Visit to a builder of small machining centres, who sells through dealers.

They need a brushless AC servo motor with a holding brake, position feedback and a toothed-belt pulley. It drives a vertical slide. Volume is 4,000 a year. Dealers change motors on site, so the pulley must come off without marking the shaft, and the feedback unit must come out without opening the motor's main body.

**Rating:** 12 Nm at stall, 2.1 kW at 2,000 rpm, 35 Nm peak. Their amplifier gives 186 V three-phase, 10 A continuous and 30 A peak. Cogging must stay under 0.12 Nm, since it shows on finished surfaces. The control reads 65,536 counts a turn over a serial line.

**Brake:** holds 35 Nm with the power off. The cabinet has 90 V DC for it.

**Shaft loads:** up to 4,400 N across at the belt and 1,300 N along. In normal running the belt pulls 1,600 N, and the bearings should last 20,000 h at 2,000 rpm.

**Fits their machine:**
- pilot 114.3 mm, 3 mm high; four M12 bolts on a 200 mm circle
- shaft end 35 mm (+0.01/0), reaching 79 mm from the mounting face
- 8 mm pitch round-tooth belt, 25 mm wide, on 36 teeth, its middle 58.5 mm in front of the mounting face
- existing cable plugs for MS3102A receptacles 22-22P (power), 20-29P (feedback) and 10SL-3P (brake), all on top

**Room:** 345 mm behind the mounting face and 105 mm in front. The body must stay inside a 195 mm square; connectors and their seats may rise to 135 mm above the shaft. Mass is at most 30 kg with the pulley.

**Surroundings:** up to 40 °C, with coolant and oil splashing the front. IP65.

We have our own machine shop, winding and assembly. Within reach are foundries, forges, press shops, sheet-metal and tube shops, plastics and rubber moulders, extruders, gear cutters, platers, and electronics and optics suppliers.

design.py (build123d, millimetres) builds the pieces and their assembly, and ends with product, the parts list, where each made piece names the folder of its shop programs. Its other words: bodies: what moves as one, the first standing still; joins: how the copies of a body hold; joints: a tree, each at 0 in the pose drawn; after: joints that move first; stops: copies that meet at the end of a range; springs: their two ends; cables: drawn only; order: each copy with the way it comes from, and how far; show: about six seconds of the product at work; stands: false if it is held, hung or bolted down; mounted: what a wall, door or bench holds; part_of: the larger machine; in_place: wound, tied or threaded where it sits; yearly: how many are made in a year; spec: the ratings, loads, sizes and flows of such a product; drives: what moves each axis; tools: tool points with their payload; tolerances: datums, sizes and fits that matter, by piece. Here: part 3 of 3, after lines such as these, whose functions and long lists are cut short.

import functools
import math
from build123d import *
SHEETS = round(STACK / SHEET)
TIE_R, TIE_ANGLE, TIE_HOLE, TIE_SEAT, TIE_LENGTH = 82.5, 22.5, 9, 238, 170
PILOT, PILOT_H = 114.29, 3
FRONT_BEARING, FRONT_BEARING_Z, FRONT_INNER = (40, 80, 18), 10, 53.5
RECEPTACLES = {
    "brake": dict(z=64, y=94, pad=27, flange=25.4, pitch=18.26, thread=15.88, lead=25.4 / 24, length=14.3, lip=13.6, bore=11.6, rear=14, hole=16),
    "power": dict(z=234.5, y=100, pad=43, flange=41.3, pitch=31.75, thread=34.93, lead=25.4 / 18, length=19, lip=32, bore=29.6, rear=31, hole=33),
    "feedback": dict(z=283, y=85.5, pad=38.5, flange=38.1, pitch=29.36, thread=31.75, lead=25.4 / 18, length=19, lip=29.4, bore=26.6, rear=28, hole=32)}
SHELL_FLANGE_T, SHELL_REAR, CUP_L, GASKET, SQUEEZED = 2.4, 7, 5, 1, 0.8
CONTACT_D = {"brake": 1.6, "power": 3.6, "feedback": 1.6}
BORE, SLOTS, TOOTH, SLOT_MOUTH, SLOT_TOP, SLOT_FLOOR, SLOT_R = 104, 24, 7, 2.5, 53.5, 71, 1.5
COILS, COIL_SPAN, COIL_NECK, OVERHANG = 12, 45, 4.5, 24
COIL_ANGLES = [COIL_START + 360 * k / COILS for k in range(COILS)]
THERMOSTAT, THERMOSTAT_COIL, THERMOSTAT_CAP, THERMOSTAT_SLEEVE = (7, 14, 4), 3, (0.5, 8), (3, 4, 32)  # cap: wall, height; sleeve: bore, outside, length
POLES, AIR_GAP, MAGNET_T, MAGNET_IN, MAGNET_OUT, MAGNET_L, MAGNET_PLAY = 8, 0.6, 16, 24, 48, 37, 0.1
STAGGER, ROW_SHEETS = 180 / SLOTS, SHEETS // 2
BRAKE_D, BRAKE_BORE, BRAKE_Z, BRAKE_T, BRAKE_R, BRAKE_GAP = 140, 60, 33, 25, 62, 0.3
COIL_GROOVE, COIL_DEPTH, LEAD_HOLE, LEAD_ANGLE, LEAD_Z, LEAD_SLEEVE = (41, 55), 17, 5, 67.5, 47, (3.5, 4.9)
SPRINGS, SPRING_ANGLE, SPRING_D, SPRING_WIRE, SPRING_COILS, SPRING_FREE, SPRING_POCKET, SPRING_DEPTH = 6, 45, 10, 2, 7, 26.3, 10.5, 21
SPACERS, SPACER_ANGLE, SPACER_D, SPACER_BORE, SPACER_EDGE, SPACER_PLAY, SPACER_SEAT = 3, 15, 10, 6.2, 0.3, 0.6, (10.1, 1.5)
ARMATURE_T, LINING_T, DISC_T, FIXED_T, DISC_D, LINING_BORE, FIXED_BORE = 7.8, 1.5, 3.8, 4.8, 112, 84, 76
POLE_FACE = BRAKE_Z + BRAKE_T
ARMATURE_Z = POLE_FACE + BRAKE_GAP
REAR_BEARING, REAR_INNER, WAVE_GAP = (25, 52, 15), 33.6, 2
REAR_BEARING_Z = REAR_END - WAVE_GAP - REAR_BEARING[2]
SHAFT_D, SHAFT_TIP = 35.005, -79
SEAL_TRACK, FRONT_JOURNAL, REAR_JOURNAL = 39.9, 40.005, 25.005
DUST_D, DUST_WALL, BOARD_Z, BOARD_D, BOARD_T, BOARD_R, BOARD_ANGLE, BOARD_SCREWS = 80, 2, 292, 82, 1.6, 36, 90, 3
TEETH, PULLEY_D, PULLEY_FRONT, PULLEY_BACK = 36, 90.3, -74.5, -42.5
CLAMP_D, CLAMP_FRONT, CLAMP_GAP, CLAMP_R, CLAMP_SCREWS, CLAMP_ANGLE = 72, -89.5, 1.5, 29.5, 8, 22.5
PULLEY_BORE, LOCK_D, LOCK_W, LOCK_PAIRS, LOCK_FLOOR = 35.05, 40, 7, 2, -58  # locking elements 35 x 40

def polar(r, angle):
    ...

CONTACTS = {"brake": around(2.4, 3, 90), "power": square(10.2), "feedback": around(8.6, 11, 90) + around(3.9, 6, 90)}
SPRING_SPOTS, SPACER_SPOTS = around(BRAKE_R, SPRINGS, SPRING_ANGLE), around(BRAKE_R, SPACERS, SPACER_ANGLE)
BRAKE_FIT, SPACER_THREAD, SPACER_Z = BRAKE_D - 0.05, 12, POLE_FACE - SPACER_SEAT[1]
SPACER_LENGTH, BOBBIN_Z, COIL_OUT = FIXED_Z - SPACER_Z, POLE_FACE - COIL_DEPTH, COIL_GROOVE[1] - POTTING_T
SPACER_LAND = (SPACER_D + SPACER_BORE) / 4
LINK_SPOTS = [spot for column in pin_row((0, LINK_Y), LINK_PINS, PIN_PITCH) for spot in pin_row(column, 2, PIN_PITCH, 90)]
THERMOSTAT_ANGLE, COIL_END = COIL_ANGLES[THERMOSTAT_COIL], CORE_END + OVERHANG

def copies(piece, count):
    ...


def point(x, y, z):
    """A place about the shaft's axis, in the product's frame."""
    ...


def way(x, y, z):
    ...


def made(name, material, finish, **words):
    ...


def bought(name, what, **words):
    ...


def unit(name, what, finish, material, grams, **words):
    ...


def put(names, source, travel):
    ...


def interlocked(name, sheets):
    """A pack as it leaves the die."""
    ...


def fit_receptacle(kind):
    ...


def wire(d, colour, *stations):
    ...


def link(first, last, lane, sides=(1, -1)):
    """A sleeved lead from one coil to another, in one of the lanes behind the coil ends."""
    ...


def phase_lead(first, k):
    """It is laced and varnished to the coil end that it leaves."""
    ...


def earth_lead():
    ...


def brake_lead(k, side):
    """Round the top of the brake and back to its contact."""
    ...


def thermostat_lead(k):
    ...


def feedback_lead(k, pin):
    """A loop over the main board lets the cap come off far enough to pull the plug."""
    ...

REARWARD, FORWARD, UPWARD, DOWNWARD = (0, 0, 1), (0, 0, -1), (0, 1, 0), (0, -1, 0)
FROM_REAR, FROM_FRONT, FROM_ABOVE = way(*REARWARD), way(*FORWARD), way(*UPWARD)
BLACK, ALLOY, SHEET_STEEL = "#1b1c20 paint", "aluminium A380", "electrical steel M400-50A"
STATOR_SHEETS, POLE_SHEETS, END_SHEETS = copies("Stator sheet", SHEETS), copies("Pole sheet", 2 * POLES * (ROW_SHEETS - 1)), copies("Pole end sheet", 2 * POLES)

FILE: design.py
# each pack from its front face to its rear one
POLE_PACKS = [[*POLE_SHEETS[k * (ROW_SHEETS - 1):(k + 1) * (ROW_SHEETS - 1)], last][::1 if k < POLES else -1] for k, last in enumerate(END_SHEETS)]
LINERS, WEDGES, MAGNETS, RODS = copies("Slot liner", SLOTS), copies("Slot wedge", SLOTS), copies("Magnet", 2 * POLES), copies("Rotor rod", POLES)
COIL_NAMES = [f"{'Outer' if k % 2 else 'Inner'} coil-{k // 2 + 1}" for k in range(COILS)]
COIL_SLOTS = [[round((a + side * COIL_SPAN / 2) * SLOTS / 360) % SLOTS for side in (-1, 1)] for a in COIL_ANGLES]
SMALL_INNERS, SMALL_OUTERS = copies("Encoder bearing inner ring", 2), copies("Encoder bearing outer ring", 2)
INNER_LOCKS, OUTER_LOCKS = copies("Inner taper ring", LOCK_PAIRS), copies("Outer taper ring", LOCK_PAIRS)
SHELLS = {kind: [f"{kind.title()} receptacle-1", *copies(f"{kind.title()} contact", len(spots))] for kind, spots in CONTACTS.items()}
HEADER = ["Board link-1", *copies("Link pin", len(LINK_SPOTS))]
SHELL_SCREWS = {kind: copies("Receptacle screw", 12)[4 * k:4 * k + 4] for k, kind in enumerate(RECEPTACLES)}
SHELL_NAMES = {"brake": ("MS3102A10SL-3P receptacle, 3 x 13 A", 12), "power": ("MS3102A22-22P receptacle, 4 x 46 A", 45), "feedback": ("MS3102A20-29P receptacle, 17 x 13 A", 35)}
LANES = [(r, COIL_END + rise) for r, rise in ((58, 10), (61, 14), (64, 10))]
PHASES = [(-1, 3, "red"), (0, 0, "white"), (1, 1, "black")]  # first coil, contact and colour of U, V and W

product = {
    "name": "AC servo motor 12 Nm, 2,000 rpm, with brake and belt pulley",
    "yearly": 4000,
    "pieces": {
        # Housings and core are painted together after assembly, with fits, bolt seats and the earth boss masked
        **made("Front housing", ALLOY, BLACK), **made("Middle housing", ALLOY, BLACK), **made("Rear housing", ALLOY, BLACK),
        **made("Bearing carrier", ALLOY, "aluminium"), **made("Bearing keeper", "mild steel S235", "zinc steel"),
        **made("Cap", "PBT-GF30", "#c42a3c plastic"),
        **made("Stator sheet", SHEET_STEEL, BLACK),
        **made("Slot liner", "PET", "white plastic", flexible=True), **made("Slot wedge", "PET", "#d8c9a0 plastic"), **made("Phase paper", "PET", "white plastic", flexible=True),
        **made("Dowel tube", "stainless steel 304", "stainless steel"), **made("Shaft", "steel C45", "steel"), **made("Pole sheet", SHEET_STEEL, "steel"),
        **made("Pole end sheet", SHEET_STEEL, "steel"), **made("Rotor rod", "stainless steel 304", "stainless steel"), **made("End plate", "stainless steel 304", "stainless steel"),
        **made("Magnet body", "mild steel S235", "zinc steel"), **made("Armature", "mild steel S235", "steel"), **made("Fixed plate", "mild steel S235", "steel"),
        **made("Brake disc", "steel C45", "steel"), **made("Brake hub", "steel C45", "steel"), **made("Bobbin", "PA6-GF30 V0", "black plastic"),
        **made("Spacer", "free-cutting steel 11SMnPb30", "steel"), **made("Brake spring", "spring steel", "steel"),
        **made("Coupling", "PEEK", "#d8c9a0 plastic"), **made("Encoder housing", ALLOY, "aluminium"),
        **made("Encoder spindle", "stainless steel 303", "stainless steel"), **made("Disc hub", "aluminium 6061-T6", "aluminium"),
        **made("Dust ring", "PBT-GF30", "black plastic"), **made("Main board", "FR4", "green"), **made("Detector board", "FR4", "green"),
        **made("Detector insulator", "PET", "white plastic"),
        **made("Cap gasket", "foam", "black rubber"),  # closed-cell nitrile
        **{k: v for name in ("Brake", "Power", "Feedback") for k, v in made(name + " gasket", "rubber NBR", "black rubber").items()},
        **made("Rating plate", "PET", "#e3d93a plastic"), **made("Plate film", "PET", "#30353d plastic"),
        **made("Pulley", "steel C45", "steel", set=True), **made("Pulley rim", "mild steel S235", "blackened steel"), **made("Clamp flange", "steel C45", "blackened steel"),
        **bought("Tie bolt", f"ISO4762 M8x{TIE_LENGTH}", finish="blackened steel"),
        **bought("Carrier screw", "ISO4762 M5x16"), **bought("Cap screw", "ISO4762 M5x16", finish="blackened steel"),
        **bought("Keeper screw", "ISO10642 M4x12"), **bought("Mounting screw", "ISO4762 M6x30"), **bought("Plate screw", "ISO4762 M6x30"),
        **bought("Clamp screw", "ISO4762 M5x25", finish="blackened steel"), **bought("Earth screw", "ISO7045 M4x10"), **bought("Earth washer", "DIN137 M4"),
        **bought("Encoder screw", "ISO4762 M3x10"), **bought("Board screw", "ISO7045 M3x20"), **bought("Detector screw", "ISO7045 M2x5"),
        **bought("Receptacle screw", "ISO7045 M3x8", finish="blackened steel"), **bought("Insert", "INSERT M3x5"),
        **unit("Front bearing inner ring", "ball bearing 6208-2RS, 40 x 80 x 18", "steel", "bearing steel 100Cr6", 110),
        **unit("Front bearing outer ring", "ball bearing 6208-2RS, 40 x 80 x 18", "steel", "bearing steel 100Cr6", 260),
        **unit("Rear bearing inner ring", "ball bearing 6205-2RS, 25 x 52 x 15", "steel", "bearing steel 100Cr6", 38),
        **unit("Rear bearing outer ring", "ball bearing 6205-2RS, 25 x 52 x 15", "steel", "bearing steel 100Cr6", 92),
        **bought("Encoder bearing inner ring", "BEARING 6800"), **bought("Encoder bearing outer ring", "BEARING 6800"),
        **unit("Oil seal", "shaft seal 40 x 62 x 7 NBR", "black rubber", "rubber NBR", 22),
        **unit("Joint O-ring", "O-ring 172 x 1.5 NBR", "black rubber", "rubber NBR", 1), **unit("Carrier O-ring", "O-ring 103 x 1.5 NBR", "black rubber", "rubber NBR", 0.7),
        **unit("Snap ring", "circlip DIN 471 40 x 1.75", "blackened steel", "spring steel", 6, flexible=True),
        **unit("Wave washer", "wave spring washer 51 x 43 x 0.5, 3.8 high, for bearing 6205", "steel", "spring steel", 2.3, flexible=True),
        **unit("Key", "parallel key DIN 6885-3 A 12 x 6 x 32", "steel", "steel C45", 17),
        **unit("Magnet", "ferrite magnet 37 x 24 x 16, ground to 0.1, 0.42 T, magnetised through the 16", "#3b3b3e plastic", "ferrite", 70),
        # Bought is the wire; the coils are wound at the works
        **unit("Inner coil", "enamelled copper wire class F, 39 turns of 2 x 1.06", "copper", "copper", 190),
        **unit("Outer coil", "enamelled copper wire class F, 39 turns of 2 x 1.06", "copper", "copper", 200),
        **unit("Brake coil", "enamelled copper wire 0.265, 1590 turns, 90 V 0.6 A", "copper", "copper", 235),
        **unit("Potting", "epoxy potting resin", "#5a3a1e plastic", "epoxy resin", 13),
        **unit("Lead sleeve", "acrylic-coated glass sleeving class F, bore 3.5, 4 kV", "#d9b84a plastic", "glass", 0.2),
        # The linings are bonded on thick, then ground with the disc to 6.8 within 0.02, so that the glue is no part of the air gap
        **unit("Lining", "holding brake lining 112 x 84 x 1.5, static friction on steel 0.35, 0.28 at least", "#6b5236 plastic", "phenolic laminate", 13),
        **unit("Thermostat", "bimetal thermostat 140 C, normally closed", "white plastic", "PBT-GF30", 2),
        **unit("Thermostat cap", "insulating cap, three layers of aramid and polyester, class F, 4 kV", "#d8c9a0 plastic", "PET", 0.3),
        **unit("Thermostat sleeve", "acrylic-coated glass sleeving class F, bore 3, 4 kV", "#d9b84a plastic", "glass", 0.3),
        **unit("Grommet", "rubber grommet, hole 7, wall 5, bore 2.5", "black rubber", "rubber NBR", 0.5), **unit("Earth tag", "ring terminal M4, 2.5 mm2", "brass", "copper", 1),
        **unit("Code disc", "glass encoder disc 60 x 16 x 1, 2048 lines, index and 8-pole commutation tracks", "clear", "glass", 6.5),
        **unit("Reticle", "glass reticle 5 x 5 x 0.7, four gratings a quarter line apart, index and commutation windows", "clear", "glass", 0.1),
        **unit("Sensor", "photodiode array with amplifiers, clear QFN 4 x 4, 3.3 V", "black plastic", "epoxy resin", 0.1),
        **unit("Lamp", "infrared point-source LED with collimating lens, TO-46, 20 mA", "clear", "glass", 0.3),
        **unit("Board link", "stacking pin header 2 x 5, pitch 2.54", "black plastic", "PBT-GF30", 0.3), **unit("Link pin", "stacking pin header 2 x 5, pitch 2.54", "brass", "brass C260", 0.1),
        **unit("Feedback plug", "JST PH header and plug, 8 poles", "white plastic", "PA6", 0.8), **unit("Thermostat plug", "JST PH header and plug, 2 poles", "white plastic", "PA6", 0.3),
        **{k: v for kind, size in RECEPTACLES.items() for k, v in {
            **unit(f"{kind.title()} receptacle", SHELL_NAMES[kind][0], "#24252b paint", "aluminium 6061-T6", SHELL_NAMES[kind][1],
                   threads=[{"male": True, "d": size["thread"], "pitch": size["lead"], "from": [0, 0, SHELL_FLANGE_T + size["length"] - 4], "to": [0, 0, SHELL_FLANGE_T + 2]}], hosted=True),
            **unit(f"{kind.title()} contact", SHELL_NAMES[kind][0], "silver", "brass C360", round(CONTACT_D[kind] ** 2 / 5, 1))}.items()},
        **unit("Inner taper ring", "clamping element 35 x 40 x 7", "steel", "alloy steel 42CrMo4", 7), **unit("Outer taper ring", "clamping element 35 x 40 x 7", "steel", "alloy steel 42CrMo4", 7)},
    "bodies": {
        "frame": ["Front housing-1"],
        # The brake disc turns with the shaft, but also floats on its spline within the gap
        "rotor": ["Shaft-1", *copies("End plate", 2), *RODS, *POLE_SHEETS, *END_SHEETS, *MAGNETS, "Key-1", "Brake hub-1", "Snap ring-1", "Front bearing inner ring-1",
                  "Rear bearing inner ring-1", "Brake disc-1", *copies("Lining", 2), "Coupling-1", "Encoder spindle-1", *SMALL_INNERS, "Disc hub-1", "Code disc-1",
                  "Pulley-1", *copies("Pulley rim", 2), *INNER_LOCKS, *OUTER_LOCKS, "Clamp flange-1", *copies("Clamp screw", CLAMP_SCREWS)],
        "armature": ["Armature-1"]},
    "joins": [
        ["Middle housing-1", STATOR_SHEETS[0], "glue"], [STATOR_SHEETS[-1], "Rear housing-1", "glue"],
        *[[a, b, "crimp"] for pack in (STATOR_SHEETS, *POLE_PACKS) for a, b in zip(pack, pack[1:])],  # the pegs, clinched in the die
        *[[liner_name, STATOR_SHEETS[0], "glue"] for liner_name in LINERS],
        *[[name, names[k], "glue"] for name, slots in zip(COIL_NAMES, COIL_SLOTS) for k in slots for names in (LINERS, WEDGES)],
        *[[name, COIL_NAMES[0], "glue"] for name in copies("Phase paper", 2)],
        ["Thermostat cap-1", COIL_NAMES[THERMOSTAT_COIL], "glue"], *[[name, "Thermostat-1", "glue"] for name in ("Thermostat cap-1", "Thermostat sleeve-1")],
        *[[name, "Middle housing-1", "press"] for name in copies("Dowel tube", 2)],
        ["Oil seal-1", "Front housing-1", "press"], ["Plate film-1", STATOR_SHEETS[SHEETS // 2], "glue"], ["Rating plate-1", "Plate film-1", "glue"],
        *[[pack[0], RODS[k % POLES], "glue"] for k, pack in enumerate(POLE_PACKS)], *[[name, f"End plate-{k // POLES + 1}", "glue"] for k, name in enumerate(MAGNETS)],
        # Rods and front bearing are pressed; end plates, hub and rear bearing go on hot, with the coupling's slot clocked to a pole in a jig
        *[[name, plate, "press"] for name in ("Shaft-1", *RODS) for plate in copies("End plate", 2)],
        *[[name, "Shaft-1", "press"] for name in ("Brake hub-1", "Front bearing inner ring-1", "Rear bearing inner ring-1")], ["Snap ring-1", "Shaft-1", "snap"],
        *[["Potting-1", name, "glue"] for name in ("Magnet body-1", "Bobbin-1", "Brake coil-1", "Lead sleeve-1")], ["Brake coil-1", "Bobbin-1", "glue"],
        *[[name, "Brake disc-1", "glue"] for name in copies("Lining", 2)],
        # While the compound cures, a weight of 20 N presses the disc hub toward the spindle's head: it preloads the encoder's bearings against their land.
        *[[name, "Encoder spindle-1", "glue"] for name in (*SMALL_INNERS, "Disc hub-1")], *[[name, "Encoder housing-1", "glue"] for name in SMALL_OUTERS],
        ["Code disc-1", "Disc hub-1", "glue"], ["Reticle-1", "Sensor-1", "glue"], *[[name, "Detector board-1", "solder"] for name in (*HEADER[1:], "Sensor-1")],
        *[[name, "Main board-1", "solder"] for name in (*HEADER[1:], "Lamp-1", "Feedback plug-1", "Thermostat plug-1")],
        *[[name, shell, "glue"] for shell, *contacts in (*SHELLS.values(), HEADER) for name in contacts],  # fast in the insert or strip, as sold
        # The inserts are knurled and melted in
        *[[name, "Cap-1", "press"] for name in copies("Insert", 4)],
        *[["Pulley-1", name, "stake"] for name in copies("Pulley rim", 2)],
        # The taper rings go in loose, and the clamp screws wedge them tight with 46 kN, for about 260 Nm
        *[[name, "Shaft-1", "press"] for name in INNER_LOCKS], *[[name, "Pulley-1", "press"] for name in OUTER_LOCKS]],

    "joints": [
        {"name": "shaft", "type": "hinge", "on": "frame", "moves": "rotor", "at": point(0, 0, 0), "axis": FROM_REAR, "after": {"brake": BRAKE_GAP}},
        {"name": "brake", "type": "slide", "on": "frame", "moves": "armature", "at": point(0, 0, ARMATURE_Z), "axis": FROM_FRONT, "range": [0, BRAKE_GAP]}],
    "stops": [{"joint": "brake", "at": 0, "between": ["Armature-1", "Lining-1"]}, {"joint": "brake", "at": BRAKE_GAP, "between": ["Armature-1", "Magnet body-1"]}],
    "springs": [{"copy": name, "from": ["frame", point(*p, POLE_FACE - SPRING_DEPTH)], "to": ["armature", point(*p, ARMATURE_Z)]} for name, p in zip(copies("Brake spring", SPRINGS), SPRING_SPOTS)],
    # 156 turns a phase and 1.10 mWb a pole, less 3.4% for the stagger and 7% for heat, give 1.36 Nm/A: 12 Nm at 8.8 A, and cold 35 Nm at 26 A.
    # Cogging is 0.07 Nm from peak to peak, and the ripple 4% at 8.8 A.
    # The springs press with 1,360 N: on two faces at a mean radius of 49, 47 Nm at a friction of 0.35 and 37 Nm at 0.28.
    "drives": [{"joint": "shaft", "by": ["Inner coil-1", "Magnet-1"], "rated": 12, "peak": 35, "speed": 12000, "brake": True}],
    "tools": [{"on": "Pulley-1", "at": point(0, 0, (PULLEY_FRONT + PULLEY_BACK) / 2), "payload_kg": 0}],
    # Motor: 186 V three-phase, 8.8 A at stall and 26 A at peak, from the amplifier through the power receptacle; leads of 2 mm2 to four coils a phase, then the star point.
    # Earth: the fourth power contact to its own screw in the rear housing; tie bolts and dowel tubes carry it to the core and the other housings.
    # Brake: 90 V DC, 0.6 A, from the cabinet's relay through two contacts of the brake receptacle. The cabinet's stop circuit cuts amplifier and relay.
    # Encoder: 5 V, under 0.15 A, from the amplifier through the feedback receptacle, with a request pair, a data pair and the shield; 3.3 V from the main board's regulator.
    # Thermostat: 3.3 V, 1 mA, from an input of the main board. The amplifier's overload model guards each phase at standstill.
    "cables": [
        *[wire(2.4, colour, *phase_lead(first, k)) for first, k, colour in PHASES],
        *[wire(2.2, colour, *link(k, k + 3, lane)) for (first, _, colour), lane in zip(PHASES, LANES) for k in range(first, first + 9, 3)],
        *[wire(2.2, "grey", *link(k, k + 1, LANES[1], (1, 1))) for k in (8, 9)],
        wire(2.4, "green", *earth_lead()), wire(1.4, "yellow", *brake_lead(1, -0.8)), wire(1.4, "yellow", *brake_lead(2, 0.8)),
        *[wire(1.2, "blue", *thermostat_lead(k)) for k in range(2)],
        *[wire(1, colour, *feedback_lead(k, pin)) for k, (pin, colour) in enumerate(zip((3, 4, 5, 14, 6, 7, 8, 9), ("red", "black", "black", "white", "grey", "orange", "yellow", "green")))]],
    "order": [
        {"put": ["Front housing-1"]},
        put(["Front bearing inner ring-1", "Front bearing outer ring-1"], FROM_REAR, 80), put("Bearing keeper-1", FROM_REAR, 60), put(copies("Keeper screw", 4), FROM_REAR, 70),
        {"group": "coil", "steps": [{"put": ["Bobbin-1"]}, {"put": ["Brake coil-1"], "in_place": "wound"}]},
        {"group": "disc", "steps": [{"put": ["Brake disc-1"]}, put("Lining-1", FROM_FRONT, 10), put("Lining-2", FROM_REAR, 10)]},
        # The brake is closed on the bench, round a mandrel that centres the disc; there its gap is gauged from the side and its torque tried.
        {"group": "brake", "steps": [
            {"put": ["Magnet body-1"]}, put("@coil", FROM_REAR, 20), put("Lead sleeve-1", way(*polar(1, LEAD_ANGLE), 0), 20), {"put": ["Potting-1"], "in_place": "poured"},
            put(copies("Brake spring", SPRINGS), FROM_REAR, 25), put(copies("Spacer", SPACERS), FROM_REAR, 10), put("Armature-1", FROM_REAR, 20),
            put("@disc", FROM_REAR, 10), put("Fixed plate-1", FROM_REAR, 10), put(copies("Plate screw", SPACERS), FROM_REAR, 35)]},
        put("@brake", FROM_REAR, 60), put(copies("Mounting screw", 4), FROM_REAR, 70), *fit_receptacle("brake"),
        {"group": "middle", "steps": [{"put": ["Middle housing-1"]}, put("Joint O-ring-1", FROM_FRONT, 10), put(copies("Dowel tube", 2), FROM_REAR, 15)]},
        put("@middle", FROM_REAR, 15),
        interlocked("core", STATOR_SHEETS),
        {"group": "stator", "steps": [
            {"put": ["@core"]}, put(LINERS, FROM_REAR, 85),
            *[{"put": [name], "in_place": "wound"} for name in COIL_NAMES[::2]], put("Phase paper-1", FROM_FRONT, 25), put("Phase paper-2", FROM_REAR, 25),
            *[{"put": [name], "in_place": "wound"} for name in COIL_NAMES[1::2]], put(WEDGES, FROM_REAR, 105),
            *[put(name, FROM_REAR, 10) for name in ("Thermostat cap-1", "Thermostat-1", "Thermostat sleeve-1")]]},
        put("@stator", FROM_REAR, 110),
        {"group": "rear", "steps": [{"put": ["Rear housing-1"]}, put("Earth tag-1", FROM_FRONT, 60), put("Earth washer-1", FROM_FRONT, 60),
                                    put("Earth screw-1", FROM_FRONT, 70), put("Grommet-1", FROM_REAR, 15)]},
        put("@rear", FROM_REAR, 65), put(copies("Tie bolt", 4), FROM_REAR, 195),
        *[interlocked(f"pole {k + 1}", pack) for k, pack in enumerate(POLE_PACKS)],
        {"group": "pack", "steps": [
            {"put": ["End plate-1"]}, put(RODS, FROM_REAR, 15), *[put(f"@pole {k + 1}", FROM_REAR, 85) for k in range(POLES)], put(MAGNETS[:POLES], FROM_REAR, 85),
            *[put(f"@pole {k + 1}", FROM_REAR, 50) for k in range(POLES, 2 * POLES)], put(MAGNETS[POLES:], FROM_REAR, 50), put("End plate-2", FROM_REAR, 15)]},
        {"group": "rotor", "steps": [{"put": ["Shaft-1"]}, put("@pack", FROM_REAR, 160), put("Key-1", FROM_ABOVE, 15), put("Brake hub-1", FROM_FRONT, 160), put(["Rear bearing inner ring-1", "Rear bearing outer ring-1"], FROM_REAR, 25)]},
        # The brake is released through its receptacle, and the rotor is turned until the spline drops in, 21 before home; the press fit begins at 18.
        # A sleeve through the seal's bore backs the front bearing's inner ring while the shaft is pressed through it.
        put("@rotor", FROM_REAR, 345), put("Snap ring-1", FROM_FRONT, 95), put("Oil seal-1", FROM_FRONT, 90),
        {"group": "carrier", "steps": [{"put": ["Bearing carrier-1"]}, put("Carrier O-ring-1", FROM_FRONT, 20), put("Wave washer-1", FROM_FRONT, 25)]},
        put("@carrier", FROM_REAR, 25), put(copies("Carrier screw", 4), FROM_REAR, 25), put("Coupling-1", FROM_REAR, 15),
        {"group": "spindle", "steps": [{"put": ["Encoder spindle-1"]}, put([SMALL_INNERS[0], SMALL_OUTERS[0]], FROM_REAR, 22)]},
        {"group": "detector", "steps": [{"put": ["Detector board-1"]}, put("Sensor-1", FROM_REAR, 5), put("Reticle-1", FROM_REAR, 5), put(HEADER, FROM_REAR, 8)]},
        {"group": "main board", "steps": [{"put": ["Main board-1"]}, put(["Feedback plug-1", "Thermostat plug-1"], FROM_REAR, 8)]},
        {"group": "encoder", "steps": [
            {"put": ["Encoder housing-1"]}, put("@spindle", FROM_FRONT, 28), put([SMALL_INNERS[1], SMALL_OUTERS[1]], FROM_REAR, 16), put("Disc hub-1", FROM_REAR, 12),
            put("Detector insulator-1", FROM_REAR, 12), put("@detector", FROM_REAR, 12), put(copies("Detector screw", 2), FROM_REAR, 20), put("Code disc-1", FROM_REAR, 15),
            put("Dust ring-1", FROM_REAR, 20), put("Lamp-1", FROM_REAR, 12), put("@main board", FROM_REAR, 10), put(copies("Board screw", BOARD_SCREWS), FROM_REAR, 30)]},
        put("@encoder", FROM_REAR, 10), put(copies("Encoder screw", 4), FROM_REAR, 50),
        *fit_receptacle("power"),
        {"group": "cap", "steps": [{"put": ["Cap-1"]}, put(copies("Insert", 4), FROM_ABOVE, 10), *fit_receptacle("feedback")]},
        put("Cap gasket-1", FROM_REAR, 50), put("@cap", FROM_REAR, 50), put(copies("Cap screw", 4), FROM_REAR, 65),
        put("Plate film-1", FROM_ABOVE, 10), put("Rating plate-1", FROM_ABOVE, 10),
        {"group": "pulley", "steps": [{"put": ["Pulley-1"]}, put("Pulley rim-1", FROM_FRONT, 10), put("Pulley rim-2", FROM_REAR, 10)]},
        put("@pulley", FROM_FRONT, 45), *[put([a, b], FROM_FRONT, 28) for a, b in zip(OUTER_LOCKS, INNER_LOCKS)],
        put("Clamp flange-1", FROM_FRONT, 15), put(copies("Clamp screw", CLAMP_SCREWS), FROM_FRONT, 30)],
    "show": [{"move": {"brake": BRAKE_GAP}, "seconds": 0.4}, {"move": {"shaft": 720}, "seconds": 2.2}, {"move": {"shaft": 450}, "seconds": 1},
             {"move": {"shaft": 0}, "seconds": 2}, {"move": {"brake": 0}, "seconds": 0.4}],
    # Both journals are k5; the shaft's end is 35 +0.01/0 and the pilot 114.3 +0/-0.025
    "tolerances": {
        "Shaft": {"features": [{"at": [FRONT_JOURNAL / 2, 0, FRONT_BEARING_Z + FRONT_BEARING[2] / 2], "size": [-0.003, 0.008]},
                               {"at": [REAR_JOURNAL / 2, 0, REAR_BEARING_Z + REAR_BEARING[2] / 2], "size": [-0.003, 0.006]},
                               {"at": [SHAFT_D / 2, 0, SHAFT_TIP / 2], "size": [-0.005, 0.005]}]},
        "Front housing": {"features": [{"at": [0, 0, -PILOT_H / 2], "d": PILOT, "size": [-0.015, 0.01]}]},
        # With the lined disc, these set the brake's gap: the spacers' length, the depth of their seats and the armature's thickness
        "Spacer": {"datums": [[SPACER_LAND, 0, 0]], "features": [{"at": [SPACER_LAND, 0, SPACER_LENGTH], "place": 0.02}]},
        "Magnet body": {"datums": [[BRAKE_BORE / 2 + 5, 0, POLE_FACE]], "features": [{"at": [x + SPACER_LAND, y, SPACER_Z], "place": 0.04} for x, y in SPACER_SPOTS]},
        "Armature": {"datums": [[LINING_BORE / 2, 0, 0]], "features": [{"at": [LINING_BORE / 2, 0, ARMATURE_T], "place": 0.01}]}},
    "stands": False, "mounted": ["Front housing-1"], "part_of": "feed axis of a machine tool",
    # 4,400 N across and 1,300 N along the shaft are the most that it may carry; the front bearing lasts 20,000 h at 2,000 rpm under a belt pull of 1,600 N.
    "spec": {"grams": 25500, "size": [405, 174, 209], "volts": 186, "watts": 2100, "ip": 65, "mates": [["Front housing-1", "PCD 200"]],
             "loads": [{"on": "Pulley-1", "newtons": 4400, "way": way(*DOWNWARD), "at": point(0, 0, (PULLEY_FRONT + PULLEY_BACK) / 2)},
                       {"on": "Shaft-1", "newtons": 1300, "way": FROM_REAR, "at": point(0, 0, SHAFT_TIP)}, {"joint": "shaft", "newton_metres": 35}]},
}
